Hand-over note: visit to a dealer in T-shirt printing equipment

The dealer sells dryers and bag sealers to print shops. It wants a semi-automatic garment folding table with a stacker to sell beside them. Its customers fold by hand today, and folding holds up the printing. The operator lays a shirt on the table and starts the machine, which folds the shirt and piles it.

What they need:
- Folded packets from 170 × 200 mm (children's) to 310 × 360 mm, garments up to 0.8 kg, at most 7 s each from start to pile.
- A pile of at least 220 mm or 8 kg before anyone has to empty it. Black shirts are as common as white ones.
- Some shops bag every shirt by hand. The machine must then hold the packet out for the bag instead of piling it.
- The operator, not a fitter, changes from the largest size to the smallest in 5 minutes. Nothing needed for this may get lost.
- At most 1,800 mm long in use and 1,400 mm put away. One person rolls it through a 900 mm door. Mass up to 120 kg. Shirts are laid at 700 to 950 mm above the floor.
- The shops have 230 V through an ordinary IEC appliance lead, at most 230 W for this machine, and compressed air at 6 bar through 8 mm tube, 50 l/min.
- Dry rooms with a lot of lint.
- One stop button ends all powered motion. Releasing it, or the return of the mains, must not move anything.

They expect 150 a year. To meet the dealer's price, our factory cost must stay under €4,000.

We are a sheet-metal shop with a small machining section. At this number there is no money for moulds or press dies, and milling hours are our bottleneck.

The designer's answer:

**Folding any size without a template for each**

1. *Hinged blades.* Fixed templates in 20 mm steps would need 8 widths × 9 lengths = 72 boards. I use five flat blades that turn 170° about their edges: hem, two sides, cross, and a discharge blade that throws the packet on the tray. Moving the hinges changes the size.

2. *Two blade sets.* A blade wide enough to carry a 310 mm packet can't lie between hinges 170 mm apart. The fitted cross and discharge blades are 216 mm wide and work from 238 mm between the side hinges; the cross blade also needs 312 mm between the cross and hem hinges. A small set, 128 mm wide, goes down to 150 × 180 mm. The hem blade serves both. The small set lies on two pegs inside the cabinet. Blades hang on headed studs in keyholes and slide 18 mm home behind a spring catch, so no tool is needed.

3. *Blades of 2 mm aluminium 5052, laser-cut.* The fitted discharge blade weighs 0.43 kg. In steel it would weigh 1.25 kg, and its hinge would need 5.4 N m instead of 3.6.

**Turning 170° from under a flat bed**

4. *Air cylinders.* Five geared servos with their drives would eat the cost aim, and the shops have air. The difficulty is the angle. A single crank with 63 mm of stroke over 170° has a radius of 32 mm, and at each end its lever is only 32 × cos 85° = 2.8 mm. A 25 mm piston at 6 bar (295 N) then gives 0.8 N m, but a side blade needs 1.2. So the cylinder pushes the knee of a 46 mm rocker and two 41 mm links, which turn a crank under the blade. The lever is 16 mm at rest and 9 mm at the end of the fold. At rest the whole linkage lies under the blades.

| Axis | Needs at rest | Has, less 10% losses |
|---|---|---|
| Hem | 0.7 N m | 4.3 N m |
| Side, each | 1.2 N m | 4.3 N m |
| Cross | 1.2 N m | 4.3 N m |
| Discharge | 3.6 N m | 7.1 N m |

The discharge figure is the blade at 226 mm (0.95), 0.8 kg of cloth at 320 mm (2.5) and the holder (0.1). A 25 mm piston would leave 0.7 N m to accelerate it, so this cylinder has a 32 mm bore. The way home starts on the 9 mm lever. There a side cylinder pulls 247 N, or 2.2 N m, against 0.9 for the empty blade.

5. *Ends of the fold.* A steel striker on the rod meets two shock absorbers, one on either side. The discharge blade brings 1.1 J (0.4 from its speed, 0.7 from its weight), and its piston adds 483 N × 10 mm = 4.8 J. That is 3.0 J for each absorber, which is rated at 6 J.

6. *Bagging.* The discharge cylinder has a second piston with 16 mm of stroke. It lifts the blade to 39° and holds it there.

**Moving hinges that stay where they are put**

7. *Four hand-cranked screws, Tr12 × 3.* Their 5° thread angle locks by friction, so there is nothing to clamp. One screw with right- and left-hand threads moves both side blades and keeps them centred. The three centre hinges slide on two 16 mm rods.

8. *One milled block for all seven hinges.* Milling is the bottleneck, so the five driven hinges and the two idlers share one aluminium 6061-T6 part and one set of fixtures. Each side blade has two hinges 420 mm apart on a folded steel beam. Only one of them is driven.

**A pile whose top stays at one height**

9. *Powered tray.* A spring that sinks 220 mm under 8 kg sinks only 82 mm under a pile of the same height that weighs 3 kg. A photocell with background suppression, which also sees black cloth, lowers the tray instead. A worm gearmotor turns a Tr12 × 6 screw. From 0.35 N m the screw would give 367 N without friction; I count on 170 N. Pile, tray and carriage (8 + 3.6 + 2.2 kg, the last two estimated) need 135 N. The worm holds the load.

10. *Guides.* Tray and pile hang 275 mm in front of the rods: 114 N × 0.275 m = 31 N m. Four ball bushes, 74 mm apart on each rod, carry 212 N each and are rated at 774 N.

11. *Folding tray.* Two index pins hold the tray out or folded down.

**A cabinet from flat sheet**

12. *Welded steel frame and bent covers.* The floor pan and two inner walls are 2.5 mm steel, the covers 1.5 mm. A cover's rolled top edge can't run round a corner without a press die, so beech quarter-rounds close the corners.

13. *Stopping.* The stop button drops a safety relay, which cuts valves and motor, and a dump valve vents the air. The relay needs a manual reset, and air returns only after a start key is pressed.

14. *Tubes and leads.* Each drive's bundle hangs in a loop from a clip on the floor pan, so that it can follow its hinge. Leads end in coded plugs, and a unit can be unplugged.

**Making**
- Laser and brake: frame, covers, beams, tray arms. Laser alone: blades, deck. Laser and drill press: ears, links, rockers. Laser and hand jig: the blades' spring catches.
- Mill: hinge blocks, rod forks, lift carriage, the flats on the hinge shafts.
- Lathe: hinge shafts (C45), crank sockets, studs.
- Router: laminate tray, corner trims.
- Bought: cylinders, absorbers, valves, screws with nuts, bushes, gearmotor, castors, electrics. The control board is made to our own layout.

**Assembly**
1. Weld and coat the frame; bolt on legs and castors.
2. Fit valves, supply, terminals and the spare blades to the floor.
3. Build the hinge units on the bench, each linkage with its cylinder.
4. Drop in the width unit between its side rails and shim it; then drop in the centre unit.
5. Fit the lift, then tubes and leads.
6. Hang the covers; fit tray, deck and blades.

For service, each side cover lifts off after two locks are opened and, at wide settings, the side blade over it is raised; on the far one, the buttons' cable is unplugged first.

**Check against the brief**
- Packet sizes: the hinges set 150 to 350 mm wide and 180 to 404 mm long. How well the largest packet folds is to be tested.
- 0.8 kg garment: met. The worst case is a 200 mm packet on the small discharge blade, with its centre 398 mm out: 3.9 N m against 7.1.
- 7 s: to be tested. The blades' own motion takes 4.0 s at 300 to 500°/s.
- Pile: met, 251 mm and 8 kg.
- Black shirts, with lint about: to be tested. So is what lint does to the open screws, the ball bushes and the supply's vents, and how often they need cleaning.
- Bagging: missed. The blade stops at 39°. Whether a smooth packet stays on that slope is to be tested, but it needs a friction of tan 39° = 0.81, roughly twice what cloth on paint gives. The second piston needs a shorter stroke, found by test; the bag then gets less room.
- Size change in 5 minutes: to be tested. It takes about 103 turns of the crank and a change of blades, and the spare set lies behind a side cover. That nothing gets lost is missed: the small blades have their pegs (the large side blades don't fit there, as a tube clip and the dump valve are in their way, and need a place of their own), but the crank only lies on the deck, and the cover locks' keys have no place. Crank and key each need a steel cord to the cabinet, hung clear of the blades: the crank's, on a swivel, must reach all four sockets, the key's both locks of the near cover. Their anchors and lengths are to be worked out together with the place of the two-hand buttons below, as the crank's cord must pass the corner where the buttons stand now.
- Length: met, 1,623 mm in use and 1,182 mm put away, with the hem blade cranked fully out.
- Door: met, 801 mm at the widest setting. The push that one person needs to roll it is to be measured.
- Mass: met, 105 kg, or 38 kg on each 60 kg castor when three of the four carry it with a full pile.
- Laying height: met, 825 mm.
- Electricity: met, 230 V through an IEC C14 inlet. The 50 W supply draws about 60 W.
- Air: met. A cycle takes 2.3 l plus the tubes' filling; 50 l/min gives 5.8 l in 7 s.
- Stop and restart: provided for in the circuit, to be tested. After a stop the cylinders are empty, so a raised blade sinks under its own weight.
- Cost: not costed. Air drives, the common hinge block and bent sheet serve it. Bought parts and our own hours must be priced against the €4,000 before release.
- Milling hours: not worked out. A year takes 1,050 hinge blocks, 1,050 shaft flats, 750 rod forks and 150 lift carriages, to be set against the hours our section has.
- No moulds or dies: met. On a multi-slide the blades' spring catch would need small forming tools, so it is bent in a hand jig, 7 × 150 = 1,050 a year.

Weak spots, all open but the rods' bending:
- Nothing stops an operator from cranking a large blade, or the small discharge blade, against its neighbour. Each setting needs a scale with both sets' limits marked.
- At 310 × 360 mm the packet overhangs the cross blade by 47 mm a side and 59 mm at its end; a wide one under 312 mm long overhangs the small cross blade by up to 91 and 142 mm, and a long one under 238 mm wide by up to 55 and 191 mm. Limp cloth may sag there. If it does in trials, such packets need cross blades of their own.
- A 100 N push at mid-span bends the two centre rods by 1.4 mm.
- A jammed tray heats the motor driver to an estimated 130 °C. The board must therefore cut the motor when a move lasts more than 15 s; the full travel of 250 mm takes 12.5 s at 20 mm/s. Whether the driver stands a jam for that long is to be tested.
- The blades are open to the hands. The small side blade's edge can press with 58 N, and more nearer the hinge. This and the powered tray need a risk assessment. Air may move the blades, after a stop too, only while both hands hold two buttons; letting go before the blades are home, or hold a packet out for its bag, vents the air. The two must replace the pedal and single button, which stays only as the relay's reset, and stand too far off for a hand to reach a blade before it stops; that time is to be measured, as the throttles slow the venting.

**Open blades and sliding packets: cures still to be drawn**

The second piston's shorter stroke, the two cords, the large side blades' place, the scales and the two-hand buttons are not in the model that follows yet, and each holds up its release.

design.py (build123d, millimetres) builds the pieces and their assembly, and ends with product, the parts list, where each made piece names the folder of its shop programs. Its other words: bodies: what moves as one, the first standing still; joins: how the copies of a body hold; joints: a tree, each at 0 in the pose drawn; after: joints that move first; holds_by: the pair that keeps a setting, or hand, or load; stops: copies that meet at the end of a range; loops: pins that close a linkage; couples: gears, screws, belts and cables; followers: pushed along until they touch; cables: drawn only; order: each copy with the way it comes from, and how far; show: about six seconds of the product at work; beside: lies by the product; carries: the load of its use; yearly: how many are made in a year; spec: the ratings, loads, sizes and flows of such a product; drives: what moves each axis; tools: tool points with their payload; unit: two parts of one bought reducer or screw. Part 1 of 5:

FILE: design.py
"""Garment folding table: five air-driven blades, four cranked settings and a sinking stacker tray."""

import cmath
import math
from itertools import accumulate

from build123d import *


# ---------------------------------------------------------------- cabinet
HALF_L, HALF_W = 547, 350
DECK_Z, BOTTOM_Z = 815, 390
EDGE_R = 22  # upper edges and corner trims
RIM_X, RIM_Y, RIM_Z = HALF_L - EDGE_R, HALF_W - EDGE_R, DECK_Z - EDGE_R
COVER_T, FRAME_T, DECK_T = 1.5, 2.5, 2  # sheet gauges
SEAM = 0.5
FLOOR_UNDER = BOTTOM_Z + COVER_T
FLOOR_Z = FLOOR_UNDER + FRAME_T
FLOOR_X, FLOOR_Y, FLOOR_LIP_X, FLOOR_LIP_Z, FLOOR_END_Y = 543.5, 336, 520, 440, 324
COVER_IN = HALF_L - COVER_T
STANDOFF_L = 45
BULK_OUT = COVER_IN - STANDOFF_L  # the two inner walls
BULK_IN = BULK_OUT - FRAME_T
BULK_TOP, BULK_NOTCH_Z, BULK_FLANGE = 804, 704, 25
TAB_YS, TAB_W = (88, 297), 22  # their tabs under the deck
TENON_Y, TENON_W, TENON_L, TENON_PLAY = 170, 20, 2, 0.4  # these place them in the floor pan for welding
WINDOW_Z, WINDOW_YS = (440, 740), {-1: (175, 300), 1: (80, 315)}  # their windows
RAIL_Y, RAIL_BOTTOM, RAIL_FLANGE_Y = 330, 692, 300  # side rails
RAIL_SHIM, RAIL_SHIM_W = 0.5, 18  # room for the width unit to drop over the walls; shims, picked to suit, take it up
FLANGE_Y = RAIL_Y - RAIL_SHIM
RAIL_BOLTS = [(x, z) for x in (-485, 485) for z in (715, 785)]
UNDER_DECK = DECK_Z - DECK_T
SLOT_Y = 66  # half width of the deck's slots for the hem and discharge hinges
OPENING_X, OPENING_Y, DISCHARGE_SLOT_X = (-270, 283), 241, -330
RAIL_SCREWS = [(x, y) for y in (-312, 312) for x in (-380, -45, 290)]  # the deck on the rails
TAB_SCREWS = [(x, y) for x in (-487, 487) for y in (-105, 105)]  # the deck braces the inner walls
FINGER_HOLES = [(-503, -265), (-503, 265), (503, 195), (503, 265)] + [(503, y) for y in (-190, -232, -274)]
FINGER_D = 22
LOCK_X, LOCK_Z, LOCK_HOLE, LOCK_FLATS = 413, 719, 19.2, 16.2
CAM_SLOT = (38, 10)  # half sizes
COVER_LIP, END_LIP, TRIM_FLANGE_X, TRIM_FLANGE_GAP, BEND_RELIEF = 12, 17, 526, 6, 4.5
LIP_ANGLE = 40  # a side cover's lip is bent up to this angle, so that it meets the floor pan's side and can't slip under it
COVER_SCREW_Y, COVER_SCREW_Z, COVER_WASHER_T = 275, 778, 1
LIP_SCREWS = [(x, y) for x in (-536.5, 536.5) for y in (-200, 200)]
TRIM_SCREW_X, TRIM_SCREW_ZS, TRIM_STAGGER = RIM_X + 10, (440, 775), 12
HOOK_L, HOOK_LAP, HOOK_FLANGE = 900, 12, 25

# ---------------------------------------------------------------- legs
LEG_X, LEG_Y = 502, 318  # outer corner
LEG_TOP_W, LEG_FOOT_W, LEG_STRAIGHT, LEG_PLATE_T = 110, 50, 22, 10
LEG_BOLT = 30  # from the top plate's middle
CASTOR_H, CASTOR_D, CASTOR_W, CASTOR_TRAIL, CASTOR_STEM = 100, 75, 25, 30, 12
LEG_H = FLOOR_UNDER - CASTOR_H - 2 * LEG_PLATE_T

# ---------------------------------------------------------------- control end
RECESS_Y, RECESS_W, RECESS_Z, RECESS_H, RECESS_SLOPE = 197.5, 229, 588, 152, 50
SLOPE_L = RECESS_H * math.sin(math.radians(RECESS_SLOPE))
ROOF_L = RECESS_H * math.cos(math.radians(RECESS_SLOPE))
GAUGE_AT, REGULATOR_AT, AIR_SWITCH_AT = (-70, 52), (-15, 52), (55, 52)
GAUGE_HOLE, REGULATOR_HOLE, AIR_SWITCH_HOLE, CHEEK_LAND = 40.5, 30.5, 12.3, 4
KEYPAD_WINDOW, DISPLAY_WINDOW, TAIL_AT, TAIL_SLOT = (200, 78), (72, 25), (65, 0), (30, 5)
KEYPAD_UP, KEYPAD_PLATE, MEMBRANE, KEYPAD_T = 57, (224, 94), (206, 90), 2
KEYPAD_SCREWS = [(x, y) for x in (-107.5, 107.5) for y in (-30, 30)]
KEY, KEY_PITCH = 13.5, 16.5
KEYS = [(-82 + k * KEY_PITCH, -23) for k in range(6)] + [(32, -23)] + [(48.5 + i * KEY_PITCH, -23 + j * KEY_PITCH) for i in range(3) for j in range(4)]
DISPLAY_AT = (-57, 10)
DISPLAY_HOLES = [(x, y) for x in (-37.5, 37.5) for y in (-15.5, 15.5)]  # 16 x 2 module, 75 x 31
BOARD, BOARD_T = (170, 72), 1.6
BOARD_HOLES = [(x, y) for x in (-80, 0, 80) for y in (-31, 31)]
INLET_Y, INLET_Z, INLET_SCREW, INLET_CUT = 245, 488, 40, (60.5, 27.5)
RATING_Y, RATING_Z, RATING, RATING_T = -205, 478, (155, 109), 1
RATING_HOLES = [(x * (RATING[0] / 2 - 6), y * (RATING[1] / 2 - 6)) for x in (-1, 1) for y in (-1, 1)]
COVER_EARTH, EARTH_D = (RATING_Y + 50, RATING_Z), 4  # a flush stud behind the rating plate
COVER_NUTS = [(INLET_Y + s * INLET_SCREW, INLET_Z) for s in (-1, 1)] + [(RATING_Y + y, RATING_Z + z) for y, z in RATING_HOLES]
SOCKET_HOLE, SOCKET_AF, SOCKET_PILOT = 28, 5, 5.2
BOX, BOX_H, BOX_Z, BOX_XS, BRACKET_T = 68, 53, 763, (377, 446), 2
BOX_Y = HALF_W + BRACKET_T + BOX / 2
BOX_SCREWS, GLAND_HOLE, BRACKET_DROP = [(-20, 20), (20, -18)], 20, 27
BRACKET_SCREWS = [(360, 745), (463, 745)]
PEDAL_AT, CRANK_AT, KNOB_KEY_AT, HEX_KEY_AT = (965, 340), (-461, 218), (-492, -295), (493, -294)

# ---------------------------------------------------------------- blades
# A hinge's own frame: x along its axis, y toward its blade, z up, origin on the axis.
AXIS_Z = 829
HEM_X, CROSS_X, DISCHARGE_X, SIDE_Y = 324, 12, -465, 119
LENGTH_RANGE, DISCHARGE_RANGE, WIDTH_RANGE = (-119, 101), (0, 80), (75 - SIDE_Y, 175 - SIDE_Y)
SHORTEST_FOLD, TIP_GAP = 180, 11  # from the cross hinge to the hem hinge; from a centre blade's edge to the next hinge
CROSS_ANGLE = 45
SIDE_BLADE_X, SIDE_PATTERNS = -45, (-261, -159, 159, 261)
IDLER_X, DRIVEN_X = SIDE_BLADE_X + SIDE_PATTERNS[1], SIDE_BLADE_X + SIDE_PATTERNS[3]
BLADE_T, BLADE_ROOT, BLADE_R, FLAT_Z = 2, 8, 8, -6
SIDE_BLADE, HEM_BLADE, CROSS_BLADE, DISCHARGE_BLADE = (720, 206), (612, 165), (216, 301), (216, 466)  # width, reach
SIDE_GRID, HEM_GRID, CROSS_GRID, DISCHARGE_GRID = (34, 8), (29, 6), (9, 13), (9, 21)  # columns, rows
# The small set lies in the cabinet; the hem blade serves both sets. It closes the bed at the smallest fold, 150 x 180, with the hinges
# at x = -385, 113 and 293: the packet then lies on the long discharge blade's outer end, and is laid on the middle of the tray
SMALL_W = 2 * (SIDE_Y + WIDTH_RANGE[0] - TIP_GAP)
SMALL_SIDE_BLADE, SMALL_CROSS_BLADE = (686, 145), (SMALL_W, SHORTEST_FOLD - TIP_GAP)
SMALL_DISCHARGE_BLADE = (SMALL_W, CROSS_X + LENGTH_RANGE[1] - DISCHARGE_X - DISCHARGE_RANGE[1] - TIP_GAP)
SMALL_SIDE_GRID, SMALL_CROSS_GRID, SMALL_DISCHARGE_GRID = (32, 5), (5, 6), (5, 22)
SMALL_SOLID_ROWS = 11  # the narrow discharge blade is pierced in its outer half only
HOLE_D, HOLE_PITCH, FIRST_ROW = 12.5, 20.5, 38  # the blades' edges are brushed round before painting; they are drawn square
SCALLOP_X, SCALLOP_D, SCALLOP_DEPTH = 51, 24, 8
STUD_X, STUD_YS, STUD_D, STUD_HEAD = 41, (22, 104), 4.5, 8
STUD_HOLE, STUD_SHANK, STUD_SINK = 3.3, 3.2, 5  # riveted flush under the holder
STUD_NECK, STUD_HEAD_T = BLADE_T + 0.4, 1.2  # room for the paint
STUDS = [(s * STUD_X, y) for s in (-1, 1) for y in STUD_YS]
KEYHOLE_D, KEYHOLE_SLIDE, STUD_SLOT = 12, 18, 5.1
NOTCH_W, NOTCH_Y = 14, 28  # round the crank's screws
RELIEF_X, RELIEF_W, RELIEF_DEPTH = 55, 13, 3  # in the root edge, beside the hinge's ears
CATCH_SLOT, CATCH_SLOT_W = (39, 65), 10
HOLDER_T, HOLDER_HALF, HOLDER_Y, HOLDER_TAIL = 3, 50, 118, -5
HOLDER_UNDER = FLAT_Z - HOLDER_T
HOLDER_SCREWS, HOLDER_WINDOW, TAIL_RELIEF = (-38, -28, 28, 38), ((15, 33), (38, 100)), (12, -1)
CATCH_T, CATCH_W, CATCH_BEND_Y, CATCH_GAP, CATCH_SCREWS = 0.6, 16, 55, 0.35, (78, 88)  # the gap is set in the screws' play
TONGUE_W, TONGUE_CUT, TONGUE_SUNK = 7, 1, 0.3  # the tongue stands 1.7 deep in the blade's slot and ends under its face
CATCH_WASHER_T = 0.8  # keeps the screws' tips 0.4 under the blade
PULL_YS, PULL_DROP = (32, 42), 10  # a hook under the holder; with the blade raised, a fingertip draws the tongue out with 8 N

# ---------------------------------------------------------------- blade drives
# The cylinder pushes the knee of a rocker and two links, and these turn a crank under the blade holder; at rest all of it lies under the blades.
# The fold takes 63 mm of the stroke and ends on two shock absorbers, whatever the stroke's tolerance; the way home ends in the cylinder's cushion.
# Pins are given as y + zj in the hinge's frame.
FOLD, STROKE, BAGGING_STROKE = 170, 65, 16  # the discharge cylinder's second piston lifts its blade 39 degrees for bagging
CRANK_PIN, ROCKER_PIN, TRUNNION, LINK_L, ROCKER_L = 17 - 22j, -15 - 30j, 20 - 150j, 41, 46
SHAFT_D, JOURNAL_D, SHAFT_HALF, JOURNAL_HALF, SHAFT_THREAD = 14, 5.97, 43.9, 61, 8.5
BLOCK_TOP, BLOCK_STEP, BLOCK_BOTTOM = -15, -37, -64
HEAD_HALF, HEAD_Y = 45, (-28, 30)
BASE_HALF, BASE_Y = 58, (-18, 44)
BLOCK_R = 2
WELL_HALF, WELL_Y, WELL_R = 19.5, (-9, 41.5), 6.5  # the links and the fork rise through the block
ROCKER_SLOT_W, ROCKER_SLOT_Y, ROCKER_SLOT_TOP = 12, -25.5, -18
PIN_D, PIN_SEAT, PIN_PRESS, PIN_SLIDE, PIN_OVER = 8, 10, -0.02, 0.02, 0.01  # ISO 8734 m6 pins; a hole's size over the pin's name
PIVOT_PIN_L, KNEE_PIN_L, CRANK_PIN_L = 60, 32, 20
PIVOT_DEPTH = PIVOT_PIN_L + 0.5  # the ear shuts the pin in
KNOCK_OUT_D, KNOCK_OUT = 4, ROCKER_PIN - (1 + 1j)  # with the ears off, a 3 mm punch drives the pin out; the hole lies aside of an ear's screw
LEVER_T, LEVER_R, LINK_T, LINK_W, LINK_BOW, LINK_PLAY = 8, 7, 5, 14, 6, 0.3
CRANK_HALVES, CRANK_UNDER, CRANK_SCREWS, CRANK_THREAD = (12, 7.5), 8, (CRANK_PIN.real - 6, CRANK_PIN.real + 6), 6.1
HOLDER_PIN_L = 8  # a spring pin between the crank's screws carries the links' push and pull into the holder
HOLDER_PIN_DEPTH = HOLDER_PIN_L - HOLDER_T + 1
ROCKER_EDGE, ROCKER_BACK, ROCKER_WAIST = 7.5, 9, (24, 2, 30)  # the waist clears the shaft at the end of the fold
FORK_W, FORK_T, FORK_SLOT, FORK_ZS = KNEE_PIN_L, 16, 20, (-66, -21, 8)  # bottom, slot's floor, top
FORK_THREAD, FORK_CORE, ROD_IN_FORK = 17, 8.8, 15
STRIKER_T, STRIKER_HOLE, CLOCK_PIN_X, CLOCK_HOLE = 8, 10.5, 12.5, 3.2
STRIKER_SIDE = [(14, 11, 4), (20, 6, 4), (32, 6, 2)]  # its arms pass in front of the hangers' legs
# The absorbers stand either side of the rod, so it isn't bent. They brake the last 46 degrees, with 2 J each on a side blade and 3 J on the
# discharge blade, the cylinder's push included. Their noses end the fold; they are set from above, 6 degrees a turn, and locked.
ABSORBER_X, ABSORBER_D, ABSORBER_PITCH, ABSORBER_L, ABSORBER_STROKE, PLUNGER_D = 27, 10, 1, 55, 10, 3
ABSORBER_THREAD, ABSORBER_HOLE, ABSORBER_NUT = 15, 10.5, (12, 3)
ABSORBERS = [(s * ABSORBER_X, TRUNNION.real) for s in (-1, 1)]
HANGER_X, HANGER_T, HANGER_SHOULDER, HANGER_BOSS, HANGER_LEG, HANGER_SCREW_YS = 26, 10, 16, 10, (2, 12), (-13, -3.5)
TRUNNION_D, TRUNNION_SEAT, TRUNNION_H, TRUNNION_HALF = 10, 12, 12, HANGER_X - HANGER_T / 2 - 1
EAR_T, EAR_R, EAR_HALF, EAR_SEAT = 5, 6, 18, 8
EAR_SCREWS = [(-4, -26), (11, -26)]
FACE_SCREWS, FACE_DOWELS = [(-26, -44), (26, -44)], [(-35, -44), (35, -44)]
DOWEL_D, DOWEL_L, DOWEL_DEPTH, DOWEL_SLOT_L = 4, 10, 6, 6  # a block's second dowel enters a slot, so the pitches needn't agree
HANGER_THREAD, FACE_THREAD, EAR_THREAD, TOP_THREAD = 10.5, 13.5, 13, 12
FACE_RUN_OUT = 2  # pitches; the holes end short of the absorbers
REST_STOPS, REST_HEAD_D, REST_HEAD, REST_L = [(-40, 25), (40, 25)], 8, 3, 12  # they bear the blade's weight; the fork is set so that the piston is then home
BUFFER_Y, BUFFER_HOLE, BUFFER_H = -20, 4, FLAT_Z - BLOCK_TOP - 0.5  # a neighbour's blade lands on it
CYLINDERS = {25: (26.5, 30, 10, [STROKE]), 32: (33.5, 37.5, 12, [STROKE, BAGGING_STROKE])}  # by bore: barrel, cap, rod, strokes
CAP_L, PISTON_L, TAIL_D, TAIL_L, TRACK_H, G18 = 17, 30, 20, 25, 5, 9.73
ROD_END, ROD_PITCH, ROD_END_L, PISTON_ROD_L, LOCK_NUT_H = 10, 1.25, 30, 141, 5
AIR_BAR, AIR_EFFICIENCY, REED_L, LEAD_D, TIE_W = 6, 0.9, 24, 3.5, 3.6

# ---------------------------------------------------------------- settings
GUIDE_D, GUIDE_Y, GUIDE_Z, GUIDE_BUSH_D, GUIDE_BUSH_L = 16, 47, 778, 18, 20
SCREW_D, SCREW_LEAD, SCREW_Z, HEM_SCREW_Z, SCREW_END = 12, 3, 740, 720, 543
FLANGED_SEAT, SCREW_SEAT, BUSH_PRESS = 10, 14, 0.04  # H7 seats for the 8 and 12 mm bushes
PLATE_T, PLATE_BOTTOM, PLATE_TOP = 10, 706, 790
PLATE_IN = BULK_IN - PLATE_T
PLATE_SCREW_Y, PLATE_SCREW_Z, PLATE_EAR_Y, PLATE_EAR_Z = 76, 775, 86, 760
LUG_T, NUT_D, NUT_L, NUT_FLANGE, NUT_SCREW = 8, 18, 21, 8, 17
LUG_XS, LUG_ZS, NUT_HOLE, PASS_HOLE = (22, 33, 70), (-36, -59, -70), NUT_D + 0.3, SCREW_D + 2
COLLAR_W, COLLAR_OUTSIDE, CLAMP_SEAT = 11, {8: 20, 12: 24}, 2.5
BUSH_FLANGE, END_PLAY, SHIM_T = 1, 0.1, 1  # a screw's thrust goes into its bushes through a shim, a socket's flange or a collar
STUB_D, STUB_L, SOCKET_FLANGE, SOCKET_JOURNAL, SOCKET_DEPTH, CROSS_PIN_D, CROSS_PIN_L = 7.97, 12, 18, 11.97, 7.5, 3, 16
# The centre rods and the long screws are fast to the stacker's end plate only, and the hem screw to the control end's, which slides on the rods;
# so the unit drops in short and its screws draw it out to the wall. The width screw's play is set with a collar
ROD_SEAT, ROD_SEAT_DEPTH, END_FLOAT, LONG_JOURNAL, WIDTH_JOURNAL = GUIDE_D + 0.02, 7, 1.5, 24, 11
THRUST_GAP = BUSH_FLANGE + END_PLAY
NUT_SEAT = BASE_Y[1] + LUG_T
WIDTH_SCREW_X, WIDTH_SCREW_Z, WIDTH_SCREW_END = 262, 719, 347
LONG_SOCKET_X, SHORT_SOCKET_Y = PLATE_IN - THRUST_GAP - COLLAR_W, RAIL_Y - THRUST_GAP - COLLAR_W  # where the threads end
HEM_RANGE = (CROSS_X + LENGTH_RANGE[1] + SHORTEST_FOLD - HEM_X, LONG_SOCKET_X - NUT_FLANGE - NUT_SEAT - HEM_X)
CROSS_ROD_XS, CROSS_ROD_Z = (IDLER_X, 165), 706
BEAM_T, BEAM_X, BEAM_Z, BEAM_FLANGE = 4, (-264, 278), (-151, -20), 28
BEAM_WAIST_X, BEAM_WAIST_Z = (-154, 115), -89
BALL_BUSH_D, BALL_BUSH_L, BALL_BUSH_PCD, BOND_GAP = 28, 37, 38, 0.03
APRON_X, APRON_Y, APRON_T = (-140, 152), (-12, 105), 1
APRON_SCREWS = [(x, 60) for x in (-110, 6, 122)]

# ---------------------------------------------------------------- stacker
TRAY_Z, TRAY_X, TRAY_W, TRAY_T, TRAY_R, MAT_T = 690, (-1042, -555), 385, 10, 12, 1
LIFT_RANGE = (-145, 105)
LIFT_X, LIFT_Z, LIFT_ROD_Y, LIFT_LEAD, THRUST_H = -523, FLOOR_Z - LIFT_RANGE[0], 125, 6, 5  # the floor pan and the shelf end the travel
SHELF_Z, SHELF_T, SHELF_BOLT_Y, SHELF_BOLT_Z = 760, 3, 85, 744
SHELF_X, SHELF_HALF, SHELF_TAB_YS, MOTOR_PILOT = -544, 140, (70, 100), 14
CARRIAGE_T, CARRIAGE_HALF, CARRIAGE_H, CARRIAGE_R = 38, 189, SHELF_Z - SHELF_T - LIFT_Z - LIFT_RANGE[1], 9
SLIDER_YS, BAR_Z, WING_Z = (103, 147), (30, 48), (28, 72)
CARRIAGE_SCREWS = [(x, z) for x in (-11, 11) for z in (37, 63)]
NUT_THREAD, BRACKET_THREAD = 10, 14
MOTOR_HOLES = [(x, y) for x in (-15, 15) for y in (-13, 35)]  # worm gearmotor 58 x 40
PHOTOCELL_X, PHOTOCELL_Y, PHOTOCELL_Z, PHOTOCELL_H, PHOTOCELL_HOLES = -519, -36, 800, 47, (-10, 10)
WINDOW_W, WINDOW_RISE = 14, (2, 26)  # for its beam, in the cover's rolled edge
SENSOR_Y, SENSOR_D, SENSOR_PITCH, SENSOR_L, SENSOR_GAP = 60, 12, 1, 42, 1.5  # M12 proximity switches
SENSOR_X, RUN_ON = LIFT_X + CARRIAGE_T / 2 + SENSOR_GAP, 3  # they see the carriage's edge this far before the stops
SENSOR_ZS = [LIFT_Z + LIFT_RANGE[0] + BAR_Z[0] + RUN_ON, LIFT_Z + LIFT_RANGE[1] + BAR_Z[1] - RUN_ON]
GROMMETS, GROMMET_HOLE = [(-120, 778), (125, 778)], 14
PIVOT_X, PIVOT_Z, LATCH_DROP = -575, TRAY_Z - 25, 50  # the tray folds down to 53 beyond the cabinet
TRAY_BRACKET_T, ARM_T, PIVOT_D, PIVOT_THREAD, LATCH_D = 4, 2, 8, 6, 6.3
# index plungers; their knobs lie outboard, clear of the falling tray
INDEX_D = 12  # body's thread
INDEX_PITCH = 1.5  # thread pitch, fine
INDEX_PIN = 6  # pin diameter, hardened, -0.02 to -0.05
INDEX_TRAVEL = 6  # the pin stands out by, and draws back by
INDEX_THREAD = 20  # thread length under the hexagon
INDEX_AF = 14  # hexagon across flats
INDEX_HEX = 7  # hexagon height
INDEX_KNOB = 25  # knob diameter
INDEX_KNOBH = 24  # knob height
ARM_X, ARM_FLANGE, ARM_TIP_H, ARM_ROOT_H, QUADRANT_R = (-1000, -560), 26, 18, 43, LATCH_DROP + 10
ARM_Y, BRACKET_KNEE_Z = CARRIAGE_HALF - 0.3, 640
TRAY_SLOT_W, TRAY_SLOT_Z = 8, (397, 787)
TRAY_SCREWS, INSERT_D, INSERT_L, INSERT_DEPTH = [(x, 178) for x in (-600, -790, -980)], 5.6, 6, 6.8
CENTRE_ROD_L, CROSS_ROD_L, LIFT_ROD_L, ROD_THREAD = BULK_IN + PLATE_IN + ROD_SEAT_DEPTH, 2 * RAIL_Y, SHELF_Z - SHELF_T - FLOOR_Z, 16

# ---------------------------------------------------------------- on the floor pan
VALVES_AT, VALVE_PITCH, VALVE_HOLES = (90, 0), 22, [(x, y) for x in (-77, 77) for y in (-16, 16)]
VALVE_BASE_HALF = 83
DUMP_AT, DUMP_HOLES = (320, -110), [(-10, -12), (10, 12)]
SUPPLY_AT, SUPPLY_HOLES = (380, 130), [(x, y) for x in (-37, 37) for y in (-31, 31)]
DIN_AT, DIN_L, DIN_HOLES = (110, 210), 240, (-110, 110)
SUPPLY_TERMINALS = [9.5 * k - 33.25 for k in range(5)]  # live, neutral, earth, 0 V, 24 V
HOOD_X, HOOD_HALF, HOOD_H, HOOD_FOOT, HOOD_SCREWS = (-65, 75), 55, 55, 73, [(x, y) for x in (-50, 60) for y in (-65, 65)]  # about the supply
EARTH_AT, UNION_AT, DRAIN_AT, MAINS_GROMMET = (470, 140), (420, -140), (BULK_IN - 20, 0), (105, 418)
# a clip holds each drive's tubes and leads, one the stacker's leads and one the board's: its place, and the way along x that they leave it toward their unit
CLIPS = {"discharge": (-100, 60, -1), "cross": (-100, 110, -1), "stacker": (-100, 160, -1), "hem": (260, 30, 1), "far": (230, 100, 1), "near": (200, -125, 1),
         "board": (200, 300, 1)}
CLIP_D, CLIP_OUTSIDE, CLIP_W, CLIP_TAB, CLIP_SCREW = 16, 20.6, 12, 1.6, 15.5
CLIP_SCREWS = [(x, y + way * CLIP_SCREW) for x, y, way in CLIPS.values()]
PEGS = [(-50 + s * STUD_X, -205) for s in (-1, 1)]  # for the blades that are not in use
SOCKETS_AT = [(300, 260), (345, 260)]
FILTER_Z, FILTER_HOLES, PANEL_HOLE = 525, (-13, 13), 16.2

LEAD_IN, DRILL_POINT = 0.5, 118
PITCH = {2.5: 0.45, 3: 0.5, 4: 0.7, 5: 0.8, 6: 1, 8: 1.25, 10: 1.5, 12: 1.75}
CLEAR = {2.5: 2.9, 3: 3.4, 4: 4.5, 5: 5.5, 6: 6.6, 8: 9}
CLINCH = {3: 4.2, 4: 5.4, 5: 6.4, 6: 8.7}  # holes for self-clinching nuts and standoffs
PX, NX, PY, NY, UP, DOWN = (1, 0, 0), (-1, 0, 0), (0, 1, 0), (0, -1, 0), (0, 0, 1), (0, 0, -1)
STANDING = (Align.CENTER, Align.CENTER, Align.MIN)
CUT = Mode.SUBTRACT


# ================================================================ features
def at(point, z=UP, x=None):
    return Plane(point, x_dir=x, z_dir=z).location


def across_x(x):
    """Sketch plane with (y, z) coordinates; extrudes toward +x."""
    return Plane.YZ.offset(x)


def across_y(y):
    """Sketch plane with (x, z) coordinates; extrudes toward -y."""
    return Plane.XZ.offset(-y)


def block(xs, ys, zs, mode=Mode.ADD):
    with Locations((sum(xs) / 2, sum(ys) / 2, sum(zs) / 2)):
        Box(*(abs(b - a) for a, b in (xs, ys, zs)), mode=mode)


def rounds(d, points, way, length, mode=Mode.ADD):
    with Locations(*[at(p, way) for p in points]):
        Cylinder(d / 2, length, align=STANDING, mode=mode)


def bore(d, points, way, depth):
    rounds(d, points, way, depth, CUT)


def tap(d, points, way, depth, run_out=3):
    """A blind thread, drilled some pitches deeper."""
    bore(d, points, way, depth)
    bore(d - PITCH[d], points, way, depth + run_out * PITCH[d])


def countersink(d, points, way, depth):
    """A clearance hole for an ISO 10642 head."""
    bore(CLEAR[d], points, way, depth)
    with Locations(*[at(p, way) for p in points]):
        Cone(1.12 * d, CLEAR[d] / 2, 1.12 * d - CLEAR[d] / 2, align=STANDING, mode=CUT)


def seat(d, points, way, depth):
    """A reamed or bored seat with its lead-in."""
    bore(d, points, way, depth)
    with Locations(*[at(p, way) for p in points]):
        Cone(d / 2 + LEAD_IN, d / 2, LEAD_IN, align=STANDING, mode=CUT)


def outline(plane, points):
    """A closed sketch through (u, v) or (u, v, corner radius)."""
    corners, spots = [Vector(*p[:2]) for p in points], []
    for k, p in enumerate(points):
        a, b = (corners[k - 1] - corners[k]).normalized(), (corners[(k + 1) % len(points)] - corners[k]).normalized()
        r, half = p[2] if len(p) > 2 else 0, math.radians(a.get_angle(b)) / 2
        spots.append([corners[k] + w for w in (a * (r / math.tan(half)), (a + b).normalized() * (r / math.sin(half) - r), b * (r / math.tan(half)))])
    with BuildSketch(plane) as sketch:
        with BuildLine():
            for before, corner in zip(spots[-1:] + spots, spots):
                if (corner[0] - before[2]).length > 1e-6:
                    Line(before[2], corner[0])
                if (corner[2] - corner[0]).length > 1e-6:
                    ThreePointArc(*corner)
        make_face()
    return sketch.sketch


def slab(plane, points, amount, mode=Mode.ADD):
    extrude(outline(plane, points), amount, dir=plane.z_dir, mode=mode)


def rectangle(us, vs, r=0):
    return [(us[0], vs[0], r), (us[1], vs[0], r), (us[1], vs[1], r), (us[0], vs[1], r)]


def folded(points, t):
    """The section of a sheet whose outside runs through the points, with the metal on the left; bends have an inside radius of t, or the one given."""
    spots = [Vector(*p[:2]) for p in points]
    ways = [(b - a).normalized() for a, b in zip(spots, spots[1:])]
    outer, inner = [], []
    for k, p in enumerate(points):
        a, b = ways[max(k - 1, 0)], ways[min(k, len(ways) - 1)]
        left, turn = Vector(-a.Y - b.Y, a.X + b.X) * (t / (1 + a.dot(b))), a.cross(b).Z
        r = p[2] if len(p) > 2 else t
        outer.append((*p[:2], 0 if abs(turn) < 1e-9 else r + t * (turn > 0)))
        inner.append((p[0] + left.X, p[1] + left.Y, 0 if abs(turn) < 1e-9 else r + t * (turn < 0)))
    return outer + inner[::-1]


def flipped(points, side):
    return [(side * p[0], *p[1:]) for p in points]


def turned(points, axis=Axis.Z):
    """Revolves (radius, height) points about z, or (length, radius) points about x."""
    revolve(outline(Plane.XZ, points), axis)


def hexagon(af, z0, z1, mode=Mode.ADD):
    slab(Plane.XY.offset(z0), [(af / math.sqrt(3) * math.cos(k * math.pi / 3), af / math.sqrt(3) * math.sin(k * math.pi / 3)) for k in range(6)], z1 - z0, mode)


def square(pitch, centre=(0, 0)):
    return [(centre[0] + x * pitch / 2, centre[1] + y * pitch / 2) for x in (-1, 1) for y in (-1, 1)]


def around(centre, offsets, z):
    return [(centre[0] + x, centre[1] + y, z) for x, y in offsets]


LEG_CORNERS = [Location((sx * LEG_X, sy * LEG_Y, 0), (0, 0, turn)) for sx, sy, turn in ((-1, -1, 0), (1, -1, 90), (1, 1, 180), (-1, 1, 270))]
LEG_BOLTS = square(2 * LEG_BOLT, (LEG_TOP_W / 2, LEG_TOP_W / 2))
BUSH_SCREWS = square(BALL_BUSH_PCD / math.sqrt(2))
SETTING_SCREWS = [(-GUIDE_Y, SCREW_Z), (GUIDE_Y, SCREW_Z), (GUIDE_Y, HEM_SCREW_Z)]  # length, discharge, hem
FLOOR_NUTS = around(VALVES_AT, VALVE_HOLES, FLOOR_UNDER) + around(DUMP_AT, DUMP_HOLES, FLOOR_UNDER) + around(DIN_AT, [(x, 0) for x in DIN_HOLES], FLOOR_UNDER) + around(SUPPLY_AT, HOOD_SCREWS, FLOOR_UNDER)


# ================================================================ frame
def make_floor_pan():
    with BuildPart() as pan:
        lips = [(-FLOOR_Y, FLOOR_LIP_Z), (-FLOOR_Y, FLOOR_UNDER), (FLOOR_Y, FLOOR_UNDER), (FLOOR_Y, FLOOR_LIP_Z)]
        slab(across_x(-FLOOR_LIP_X), folded(lips, FRAME_T), 2 * FLOOR_LIP_X)
        slab(Plane.XY.offset(FLOOR_UNDER), rectangle((-FLOOR_X, FLOOR_X), (-FLOOR_END_Y, FLOOR_END_Y), 3), FRAME_T)
        holes = [
            (CLEAR[8], [tuple((corner * Pos(p)).position)[:2] for corner in LEG_CORNERS for p in LEG_BOLTS]),
            (CLINCH[4], LIP_SCREWS + FLOOR_NUTS),
            (CLINCH[5], CLIP_SCREWS + PEGS),
            (CLEAR[6], [(LIFT_X, -LIFT_ROD_Y), (LIFT_X, LIFT_ROD_Y)]),
            (FLANGED_SEAT, [(LIFT_X, 0)]),
            (CLEAR[3], around(SUPPLY_AT, SUPPLY_HOLES, 0)),
            (EARTH_D, [EARTH_AT]),
            (PANEL_HOLE, SOCKETS_AT + [UNION_AT, DRAIN_AT]),
        ]
        for d, points in holes:
            bore(d, [(*p[:2], FLOOR_Z) for p in points], DOWN, FRAME_T)
        with BuildSketch(Plane.XY.offset(FLOOR_UNDER)), GridLocations(BULK_IN + BULK_OUT, 2 * TENON_Y, 2, 2):
            Rectangle(FRAME_T + TENON_PLAY, TENON_W + TENON_PLAY)
        extrude(amount=FRAME_T, mode=CUT)
    return pan.part


def bulkhead(side):
    """What both inner walls share: flanges, the notch for the centre unit, two windows and the fixing holes."""
    lip = BULK_OUT - BULK_FLANGE
    slab(Plane.XY.offset(FLOOR_Z), flipped(folded([(lip, -FLANGE_Y), (BULK_OUT, -FLANGE_Y), (BULK_OUT, FLANGE_Y), (lip, FLANGE_Y)], FRAME_T), side), BULK_TOP - FLOOR_Z)
    tab = flipped(folded([(BULK_OUT, BULK_TOP), (BULK_OUT, UNDER_DECK), (BULK_OUT - TAB_W, UNDER_DECK)], FRAME_T), side)
    for y in (TAB_YS[1], -TAB_YS[0]):
        slab(across_y(y), tab, TAB_YS[1] - TAB_YS[0])
    face, inward = side * BULK_OUT, (-side, 0, 0)
    web = across_x(min(face, side * BULK_IN))
    slab(web, rectangle((-SLOT_Y, SLOT_Y), (BULK_NOTCH_Z, DECK_Z + 10), 5), FRAME_T, CUT)
    for s in (-1, 1):
        slab(web, flipped(rectangle(WINDOW_YS[side], WINDOW_Z, 5), s), FRAME_T, CUT)
        slab(web, flipped(rectangle((TENON_Y - TENON_W / 2, TENON_Y + TENON_W / 2), (FLOOR_Z - TENON_L, FLOOR_Z)), s), FRAME_T)
        bore(CLINCH[6], [(x, s * FLANGE_Y, z) for x, z in RAIL_BOLTS if x * side > 0], (0, -s, 0), FRAME_T)
    bore(CLINCH[4], [(x, y, UNDER_DECK) for x, y in TAB_SCREWS if x * side > 0], DOWN, FRAME_T)
    bore(CLINCH[5], [(face, s * COVER_SCREW_Y, COVER_SCREW_Z) for s in (-1, 1)], inward, FRAME_T)
    bore(CLEAR[6], [(face, s * PLATE_SCREW_Y, PLATE_SCREW_Z) for s in (-1, 1)], inward, FRAME_T)


def make_control_bulkhead():
    with BuildPart() as wall:
        bulkhead(1)
        bore(CLINCH[4], [(BULK_IN, y, FILTER_Z) for y in FILTER_HOLES], PX, FRAME_T)
        bore(GROMMET_HOLE, [(BULK_IN, *MAINS_GROMMET)], PX, FRAME_T)
    return wall.part


def make_stacker_bulkhead():
    with BuildPart() as wall:
        bulkhead(-1)
        bore(SENSOR_D, [(-BULK_OUT, SENSOR_Y, z) for z in SENSOR_ZS], PX, FRAME_T)
        bore(CLINCH[6], [(-BULK_OUT, s * SHELF_BOLT_Y, SHELF_BOLT_Z) for s in (-1, 1)], PX, FRAME_T)
        bore(GROMMET_HOLE, [(-BULK_OUT, y, z) for y, z in GROMMETS], PX, FRAME_T)
    return wall.part


def make_side_rail(side):
    outer, inward = RAIL_Y + FRAME_T, (0, -side, 0)
    with BuildPart() as rail:
        slab(across_x(-BULK_OUT), flipped(folded([(outer, RAIL_BOTTOM), (outer, UNDER_DECK), (RAIL_FLANGE_Y, UNDER_DECK)], FRAME_T), side), 2 * BULK_OUT)
        for s in (-1, 1):  # the lock's cam passes when it lies level
            slab(across_y(max(side * outer, side * RAIL_Y)), flipped(rectangle((LOCK_X - CAM_SLOT[0], LOCK_X + CAM_SLOT[0]), (LOCK_Z - CAM_SLOT[1], LOCK_Z + CAM_SLOT[1]), 3), s), FRAME_T, CUT)
        bore(CLEAR[6], [(x, side * outer, z) for x, z in RAIL_BOLTS + [(x, CROSS_ROD_Z) for x in CROSS_ROD_XS]], inward, FRAME_T)
        bore(SCREW_SEAT if side > 0 else FLANGED_SEAT, [(WIDTH_SCREW_X, side * outer, WIDTH_SCREW_Z)], inward, FRAME_T)
        bore(CLINCH[4], [(x, y, UNDER_DECK) for x, y in RAIL_SCREWS if y * side > 0], DOWN, FRAME_T)
    return rail.part


def make_leg():
    """A tapered angle; its outer corner is the z axis."""
    taper = [(LEG_FOOT_W, 0), (LEG_TOP_W, 0), (LEG_TOP_W, LEG_H - LEG_STRAIGHT)]
    with BuildPart() as leg:
        slab(Plane.XY, folded([(0, LEG_TOP_W), (0, 0), (LEG_TOP_W, 0)], FRAME_T), LEG_H)
        slab(across_y(FRAME_T), taper, FRAME_T, CUT)
        slab(across_x(0), taper, FRAME_T, CUT)
    return leg.part


def make_leg_top_plate():
    with BuildPart() as plate:
        slab(Plane.XY, rectangle((0, LEG_TOP_W), (0, LEG_TOP_W), 2 * FRAME_T), LEG_PLATE_T)
        bore(8, LEG_BOLTS, UP, LEG_PLATE_T)
    return plate.part


def make_leg_foot_plate():
    with BuildPart() as plate:
        slab(Plane.XY, rectangle((0, LEG_FOOT_W), (0, LEG_FOOT_W), 2 * FRAME_T), LEG_PLATE_T)
        bore(CASTOR_STEM, [(LEG_FOOT_W / 2, LEG_FOOT_W / 2)], UP, LEG_PLATE_T)  # M12 castor stem
    return plate.part


# ================================================================ covers
def make_side_cover(side):
    corner = BOTTOM_Z - 2 * COVER_T * (1 / math.tan(math.radians(LIP_ANGLE / 2)) - 1)
    section = [(HALF_W - COVER_LIP, corner + COVER_LIP / math.tan(math.radians(LIP_ANGLE))), (HALF_W, corner), (HALF_W, DECK_Z, EDGE_R - COVER_T), (RIM_Y, DECK_Z)]
    with BuildPart() as cover:
        slab(across_x(SEAM - RIM_X), flipped(folded(section, COVER_T), side), 2 * (RIM_X - SEAM))
        with BuildSketch(across_y(side * HALF_W)):
            with Locations((-LOCK_X, LOCK_Z), (LOCK_X, LOCK_Z)):  # cam lock 19, flats 16
                Circle(LOCK_HOLE / 2)
            with Locations(*[(s * LOCK_X + f * (LOCK_FLATS / 2 + 2), LOCK_Z) for s in (-1, 1) for f in (-1, 1)]):
                Rectangle(4, LOCK_HOLE, mode=CUT)
            if side > 0:
                with Locations((WIDTH_SCREW_X, WIDTH_SCREW_Z)):
                    Circle(SOCKET_HOLE / 2)
                with Locations(*BRACKET_SCREWS):
                    Circle(CLEAR[5] / 2)
        extrude(amount=side * COVER_T, mode=CUT)
    return cover.part


def make_cover_hook():
    """Hangs the side cover on the floor pan's lip."""
    inner, lip = HALF_W - COVER_T, FLOOR_Y - FRAME_T - COVER_T
    with BuildPart() as hook:
        slab(across_x(-HOOK_L / 2), folded([(lip, FLOOR_LIP_Z - HOOK_LAP), (lip, FLOOR_LIP_Z), (inner, FLOOR_LIP_Z), (inner, FLOOR_LIP_Z + HOOK_FLANGE)], COVER_T), HOOK_L)
    return hook.part


def end_cover(side):
    """What both end covers share: the rolled top, the lip under the floor and the flanges for the trims."""
    section = [(HALF_L - END_LIP, BOTTOM_Z), (HALF_L, BOTTOM_Z), (HALF_L, DECK_Z, EDGE_R - COVER_T), (RIM_X, DECK_Z)]
    flanges = [(TRIM_FLANGE_X, -RIM_Y), (HALF_L, -RIM_Y), (HALF_L, RIM_Y), (TRIM_FLANGE_X, RIM_Y)]
    slab(across_y(RIM_Y - SEAM), flipped(folded(section, COVER_T), side), 2 * (RIM_Y - SEAM))
    for s in (-1, 1):
        block((side * RIM_X, side * HALF_L), (s * (RIM_Y - BEND_RELIEF), s * RIM_Y), (BOTTOM_Z, RIM_Z - 4), CUT)
    slab(Plane.XY.offset(BOTTOM_Z + TRIM_FLANGE_GAP), flipped(folded(flanges, COVER_T), side), RIM_Z - BOTTOM_Z - 2 * TRIM_FLANGE_GAP)
    for s in (-1, 1):
        bore(3.9, [(side * TRIM_SCREW_X, s * RIM_Y, z - TRIM_STAGGER * (s != side)) for z in TRIM_SCREW_ZS], (0, -s, 0), COVER_T)
    bore(CLEAR[5], [(side * HALF_L, s * COVER_SCREW_Y, COVER_SCREW_Z) for s in (-1, 1)], (-side, 0, 0), COVER_T)
    bore(CLEAR[4], [(x, y, BOTTOM_Z) for x, y in LIP_SCREWS if x * side > 0], UP, COVER_T)


def make_control_cover():
    with BuildPart() as cover:
        end_cover(1)
        with BuildSketch(across_x(COVER_IN)):
            with Locations(*[(s * RECESS_Y, RECESS_Z + RECESS_H / 2) for s in (-1, 1)]):
                RectangleRounded(RECESS_W, RECESS_H, 1)
            with Locations(SETTING_SCREWS[0]):
                Circle(SOCKET_HOLE / 2)
            with Locations((GUIDE_Y, (SCREW_Z + HEM_SCREW_Z) / 2)):
                SlotCenterToCenter(SCREW_Z - HEM_SCREW_Z, SOCKET_HOLE, rotation=90)
            with Locations((INLET_Y, INLET_Z)):  # C14 inlet with fuse and switch
                RectangleRounded(*INLET_CUT, 2)
            with Locations(*COVER_NUTS):
                Circle(CLINCH[3] / 2)
            with Locations(COVER_EARTH):
                Circle(EARTH_D / 2)
        extrude(amount=COVER_T, mode=CUT)
        slab(across_y(SLOT_Y), [(RIM_X, RIM_Z), (RIM_X + 30, RIM_Z + 30), (RIM_X, RIM_Z + 30)], 2 * SLOT_Y, CUT)  # the hem slot runs into the rim
    return cover.part


def make_stacker_cover():
    middle = (ARM_Y - ARM_T + CARRIAGE_HALF + TRAY_BRACKET_T) / 2
    slot = rectangle((middle - TRAY_SLOT_W / 2, middle + TRAY_SLOT_W / 2), TRAY_SLOT_Z, 1)
    with BuildPart() as cover:
        end_cover(-1)
        for s in (-1, 1):
            slab(across_x(-HALF_L), flipped(slot, s), COVER_T, CUT)
        slab(across_y(PHOTOCELL_Y + WINDOW_W / 2), [(-RIM_X, RIM_Z)] + [(-RIM_X - 30, RIM_Z + rise) for rise in WINDOW_RISE], WINDOW_W, CUT)
    return cover.part


def recess():
    """The sloping desk and its roof; x along the lower edge, y up the slope."""
    slab(across_x(-RECESS_W / 2), folded([(0, -COVER_T), (SLOPE_L + COVER_T, -COVER_T), (SLOPE_L + COVER_T, ROOF_L)], COVER_T), RECESS_W)


def make_air_recess():
    with BuildPart() as desk:
        recess()
        for d, spot in ((GAUGE_HOLE, GAUGE_AT), (REGULATOR_HOLE, REGULATOR_AT), (AIR_SWITCH_HOLE, AIR_SWITCH_AT)):
            bore(d, [spot], DOWN, COVER_T)
    return desk.part


def make_keypad_recess():
    with BuildPart() as desk:
        recess()
        with BuildSketch(), Locations((0, KEYPAD_UP)):
            RectangleRounded(*KEYPAD_WINDOW, 3)
        extrude(amount=-COVER_T, mode=CUT)
        bore(CLINCH[3], around((0, KEYPAD_UP), KEYPAD_SCREWS, 0), DOWN, COVER_T)
    return desk.part


def make_recess_cheek():
    land, rise = CHEEK_LAND, ROOF_L / SLOPE_L
    with BuildPart() as cheek:
        slab(across_x(0), [(-land / rise, -land, 1), (SLOPE_L + land, -land, 4), (SLOPE_L + land, (SLOPE_L + land) * rise, 1)], COVER_T)
    return cheek.part


# pilot holes in both flats, so that one trim suits all four corners
PILOT_D, PILOT_DEPTH = 2.5, 13
TRIM_PILOTS = [pilot for z in TRIM_SCREW_ZS for pilot in (((TRIM_SCREW_X - RIM_X, 0, z), PY), ((0, TRIM_SCREW_X - RIM_X, z - TRIM_STAGGER), PX))]


def make_corner_trim():
    """A quarter-round with a domed top; its inner edge is the z axis."""
    with BuildPart() as trim:
        revolve(outline(Plane.XZ, [(0, BOTTOM_Z), (EDGE_R, BOTTOM_Z), (EDGE_R, DECK_Z, EDGE_R), (0, DECK_Z)]), Axis.Z, 90)
        for point, way in TRIM_PILOTS:
            bore(PILOT_D, [point], way, PILOT_DEPTH)
    return trim.part


def make_deck():
    x, y, (left, right) = RIM_X - SEAM, RIM_Y - SEAM, OPENING_X
    half = [(left, OPENING_Y, 5), (right, OPENING_Y, 5), (right, SLOT_Y, 5), (x, SLOT_Y, 3), (x, y, 2), (-x, y, 2), (-x, SLOT_Y, 3), (DISCHARGE_SLOT_X, SLOT_Y, 5)]
    with BuildPart() as deck:
        slab(Plane.XY.offset(UNDER_DECK), half + [(u, -v, r) for u, v, r in half[::-1]], DECK_T)
        bore(CLEAR[4], [(*p, DECK_Z) for p in RAIL_SCREWS + TAB_SCREWS], DOWN, DECK_T)
        bore(FINGER_D, [(*p, DECK_Z) for p in FINGER_HOLES], DOWN, DECK_T)
    return deck.part


def make_rating_plate():
    with BuildPart() as plate:
        with BuildSketch():
            RectangleRounded(*RATING, 3)
            with Locations(*RATING_HOLES):
                Circle(CLEAR[3] / 2, mode=CUT)
        extrude(amount=RATING_T)
    return plate.part


def make_keypad_plate():
    with BuildPart() as plate:
        with BuildSketch():
            RectangleRounded(*KEYPAD_PLATE, 3)
            with Locations(DISPLAY_AT):
                RectangleRounded(*DISPLAY_WINDOW, 1, mode=CUT)
            with Locations(TAIL_AT):  # the membrane's tail
                SlotOverall(*TAIL_SLOT, mode=CUT)
        extrude(amount=KEYPAD_T)
        bore(CLEAR[3], KEYPAD_SCREWS, UP, KEYPAD_T)
        bore(CLINCH[3], BOARD_HOLES + around(DISPLAY_AT, DISPLAY_HOLES, 0), UP, KEYPAD_T)  # clinch standoffs
    return plate.part


def make_control_board():
    with BuildPart() as board:
        with BuildSketch():
            Rectangle(*BOARD)
            with Locations(*BOARD_HOLES):
                Circle(1.6, mode=CUT)
        extrude(amount=BOARD_T)
    return board.part


def make_supply_hood():
    """A roof over the power supply and its mains terminals, open at the ends for air."""
    half = [(HOOD_HALF, HOOD_H), (HOOD_HALF, 0), (HOOD_FOOT, 0)]
    with BuildPart() as hood:
        slab(across_x(HOOD_X[0]), folded(flipped(half, -1)[::-1] + half, COVER_T), HOOD_X[1] - HOOD_X[0])
        bore(CLEAR[4], HOOD_SCREWS, UP, COVER_T)
    return hood.part


def make_button_bracket():
    x0, x1 = BOX_XS[0] - BOX / 2 - 2, BOX_XS[1] + BOX / 2 + 2
    with BuildPart() as bracket:
        slab(across_x(x0), folded([(BOX_Y + BOX / 2, BOX_Z), (HALF_W, BOX_Z), (HALF_W, BOX_Z - BRACKET_DROP)], BRACKET_T), x1 - x0)
        bore(CLEAR[5], [(x, HALF_W, z) for x, z in BRACKET_SCREWS], PY, BRACKET_T)
        bore(CLEAR[4], [p for x in BOX_XS for p in around((x, BOX_Y), BOX_SCREWS, BOX_Z)], DOWN, BRACKET_T)
        bore(GLAND_HOLE, [(x, BOX_Y, BOX_Z) for x in BOX_XS], DOWN, BRACKET_T)
    return bracket.part

# ================================================================ blades and their hinges
def blade(size, columns, rows, patterns, solid):
    """A perforated blade with a keyhole pattern at each of patterns; solid(column, row) leaves a hole out."""
    width, reach = size
    with BuildSketch(Plane.XY.offset(FLAT_Z)) as sketch:
        with Locations((0, (BLADE_ROOT + reach) / 2)):
            RectangleRounded(width, reach - BLADE_ROOT, BLADE_R)
        with Locations(*[((i - (columns - 1) / 2) * HOLE_PITCH, FIRST_ROW + j * HOLE_PITCH) for i in range(columns) for j in range(rows) if not solid(i, j)]):
            Circle(HOLE_D / 2, mode=CUT)
        studs = [x + s * STUD_X for x in patterns for s in (-1, 1)]
        with Locations(*[(x, y - KEYHOLE_SLIDE / 2) for x in studs for y in STUD_YS]):
            SlotCenterToCenter(KEYHOLE_SLIDE, STUD_SLOT, rotation=90, mode=CUT)
        with Locations(*[(x, STUD_YS[1] - KEYHOLE_SLIDE) for x in studs]):
            Circle(KEYHOLE_D / 2, mode=CUT)
        with Locations(*[(x, 0) for x in patterns]):
            RectangleRounded(NOTCH_W, 2 * NOTCH_Y, 3, mode=CUT)
        if width / 2 > RELIEF_X + RELIEF_W:
            with Locations(*[(x + s * RELIEF_X, 0) for x in patterns for s in (-1, 1)]):
                RectangleRounded(RELIEF_W, 2 * (BLADE_ROOT + RELIEF_DEPTH), 1.5, mode=CUT)
        with Locations(*[(x, sum(CATCH_SLOT) / 2) for x in patterns]):
            RectangleRounded(CATCH_SLOT_W, CATCH_SLOT[1] - CATCH_SLOT[0], 1.5, mode=CUT)
    extrude(sketch.sketch, BLADE_T, dir=UP)


def scallops(reach):
    """In a discharge blade's tip, at the cross hinge's ears."""
    bore(SCALLOP_D, [(s * SCALLOP_X, reach + SCALLOP_D / 2 - SCALLOP_DEPTH, FLAT_Z) for s in (-1, 1)], UP, BLADE_T)


def make_side_blade():
    with BuildPart() as side:
        blade(SIDE_BLADE, *SIDE_GRID, SIDE_PATTERNS, lambda i, j: j < 4 and (1 <= i <= 11 or 22 <= i <= 32))
    return side.part


def make_hem_blade():
    with BuildPart() as hem:
        blade(HEM_BLADE, *HEM_GRID, [0], lambda i, j: j < 4 and 12 <= i <= 16)
    return hem.part


def make_cross_blade():
    with BuildPart() as cross:
        blade(CROSS_BLADE, *CROSS_GRID, [0], lambda i, j: j < 4 and 2 <= i <= 6)
    return cross.part


def make_discharge_blade():
    with BuildPart() as discharge:
        blade(DISCHARGE_BLADE, *DISCHARGE_GRID, [0], lambda i, j: j < 5)
        scallops(DISCHARGE_BLADE[1])
    return discharge.part


def make_small_side_blade():
    with BuildPart() as side:
        blade(SMALL_SIDE_BLADE, *SMALL_SIDE_GRID, SIDE_PATTERNS, lambda i, j: j < 4 and not 11 <= i <= 20)
    return side.part


def make_small_cross_blade():
    with BuildPart() as cross:
        blade(SMALL_CROSS_BLADE, *SMALL_CROSS_GRID, [0], lambda i, j: j < 4)
    return cross.part


def make_small_discharge_blade():
    with BuildPart() as discharge:
        blade(SMALL_DISCHARGE_BLADE, *SMALL_DISCHARGE_GRID, [0], lambda i, j: j < SMALL_SOLID_ROWS)
        scallops(SMALL_DISCHARGE_BLADE[1])
    return discharge.part


def make_blade_holder():
    tongue = SHAFT_HALF - 0.4
    half = [(*TAIL_RELIEF, 1), (TAIL_RELIEF[0], HOLDER_TAIL, 1), (tongue, HOLDER_TAIL, 1), (tongue, BLADE_ROOT + 1, 1), (HOLDER_HALF, BLADE_ROOT + 1, 2), (HOLDER_HALF, HOLDER_Y, 6)]
    under = Plane.XY.offset(HOLDER_UNDER)
    with BuildPart() as holder:
        slab(under, half + flipped(half, -1)[::-1], HOLDER_T)
        slab(under, rectangle((-CATCH_SLOT_W / 2, CATCH_SLOT_W / 2), (CATCH_SLOT[0] - 2, CATCH_BEND_Y + 3), 1.5), HOLDER_T, CUT)
        for s in (-1, 1):  # lightening
            slab(under, flipped(rectangle(*HOLDER_WINDOW, 9), s), HOLDER_T, CUT)
        bore(CLEAR[4], [(x, 0, FLAT_Z) for x in HOLDER_SCREWS] + [(0, y, FLAT_Z) for y in CRANK_SCREWS], DOWN, HOLDER_T)
        bore(CROSS_PIN_D, [(0, CRANK_PIN.real, FLAT_Z)], DOWN, HOLDER_T)
        bore(STUD_HOLE, [(*p, FLAT_Z) for p in STUDS], DOWN, HOLDER_T)
        with Locations(*[(*p, HOLDER_UNDER) for p in STUDS]):
            Cone(STUD_SINK / 2, STUD_HOLE / 2, (STUD_SINK - STUD_HOLE) / 2, align=STANDING, mode=CUT)
        bore(2.5, [(0, y, FLAT_Z) for y in CATCH_SCREWS], DOWN, HOLDER_T)
    return holder.part


def make_blade_stud(blank_tail=None):
    """As riveted into the holder's countersink; with blank_tail, as turned."""
    shank, neck, head, top = STUD_SHANK / 2, STUD_D / 2, STUD_HEAD / 2, STUD_NECK + STUD_HEAD_T
    tail = [(0, -blank_tail), (shank, -blank_tail)] if blank_tail else [(0, -HOLDER_T), (STUD_SINK / 2, -HOLDER_T), (shank, STUD_SINK / 2 - shank - HOLDER_T)]
    with BuildPart() as stud:
        turned([*tail, (shank, 0), (neck, 0), (neck, STUD_NECK), (head, STUD_NECK), (head, top - 0.5), (head - 0.5, top), (0, top)])
    return stud.part


def make_blade_catch():
    """A leaf under the holder. The blade rides over its tongue, which then bars the way back; only the hook underneath lets it go."""
    r, low, root, cut = 4 * CATCH_T, HOLDER_UNDER - PULL_DROP, CATCH_BEND_Y + 2, TONGUE_W / 2 + TONGUE_CUT
    leaf = [(CATCH_SCREWS[1] + 5, HOLDER_UNDER), (PULL_YS[0], HOLDER_UNDER, r), (PULL_YS[0], low, r), (PULL_YS[1], low)]
    tongue = [(root, HOLDER_UNDER), (CATCH_BEND_Y, HOLDER_UNDER, r), (CATCH_SLOT[0] + CATCH_GAP, FLAT_Z + BLADE_T - TONGUE_SUNK)]
    with BuildPart() as catch:
        slab(across_x(-CATCH_W / 2), folded(leaf, CATCH_T), CATCH_W)
        block((-cut, cut), (CATCH_SLOT[0] - 1.5, root), (HOLDER_UNDER - CATCH_T, HOLDER_UNDER), CUT)
        slab(across_x(-TONGUE_W / 2), folded(tongue, CATCH_T), TONGUE_W)
        bore(CLEAR[2.5], [(0, y, HOLDER_UNDER) for y in CATCH_SCREWS], DOWN, CATCH_T)
    return catch.part


def make_hinge_shaft():
    half = [(JOURNAL_HALF, 0), (JOURNAL_HALF, JOURNAL_D / 2 - 0.5), (JOURNAL_HALF - 0.5, JOURNAL_D / 2), (SHAFT_HALF, JOURNAL_D / 2), (SHAFT_HALF, SHAFT_D / 2)]
    with BuildPart() as shaft:
        turned(half + flipped(half, -1)[::-1], Axis.X)
        block((-SHAFT_HALF, SHAFT_HALF), (-SHAFT_D, SHAFT_D), (-SHAFT_D, FLAT_Z), CUT)
        tap(4, [(x, 0, FLAT_Z) for x in HOLDER_SCREWS], UP, SHAFT_THREAD)
    return shaft.part


HANGER_SCREWS = [(s * HANGER_X, y) for s in (-1, 1) for y in HANGER_SCREW_YS]
WELL = rectangle((-WELL_HALF, WELL_HALF), WELL_Y, WELL_R)
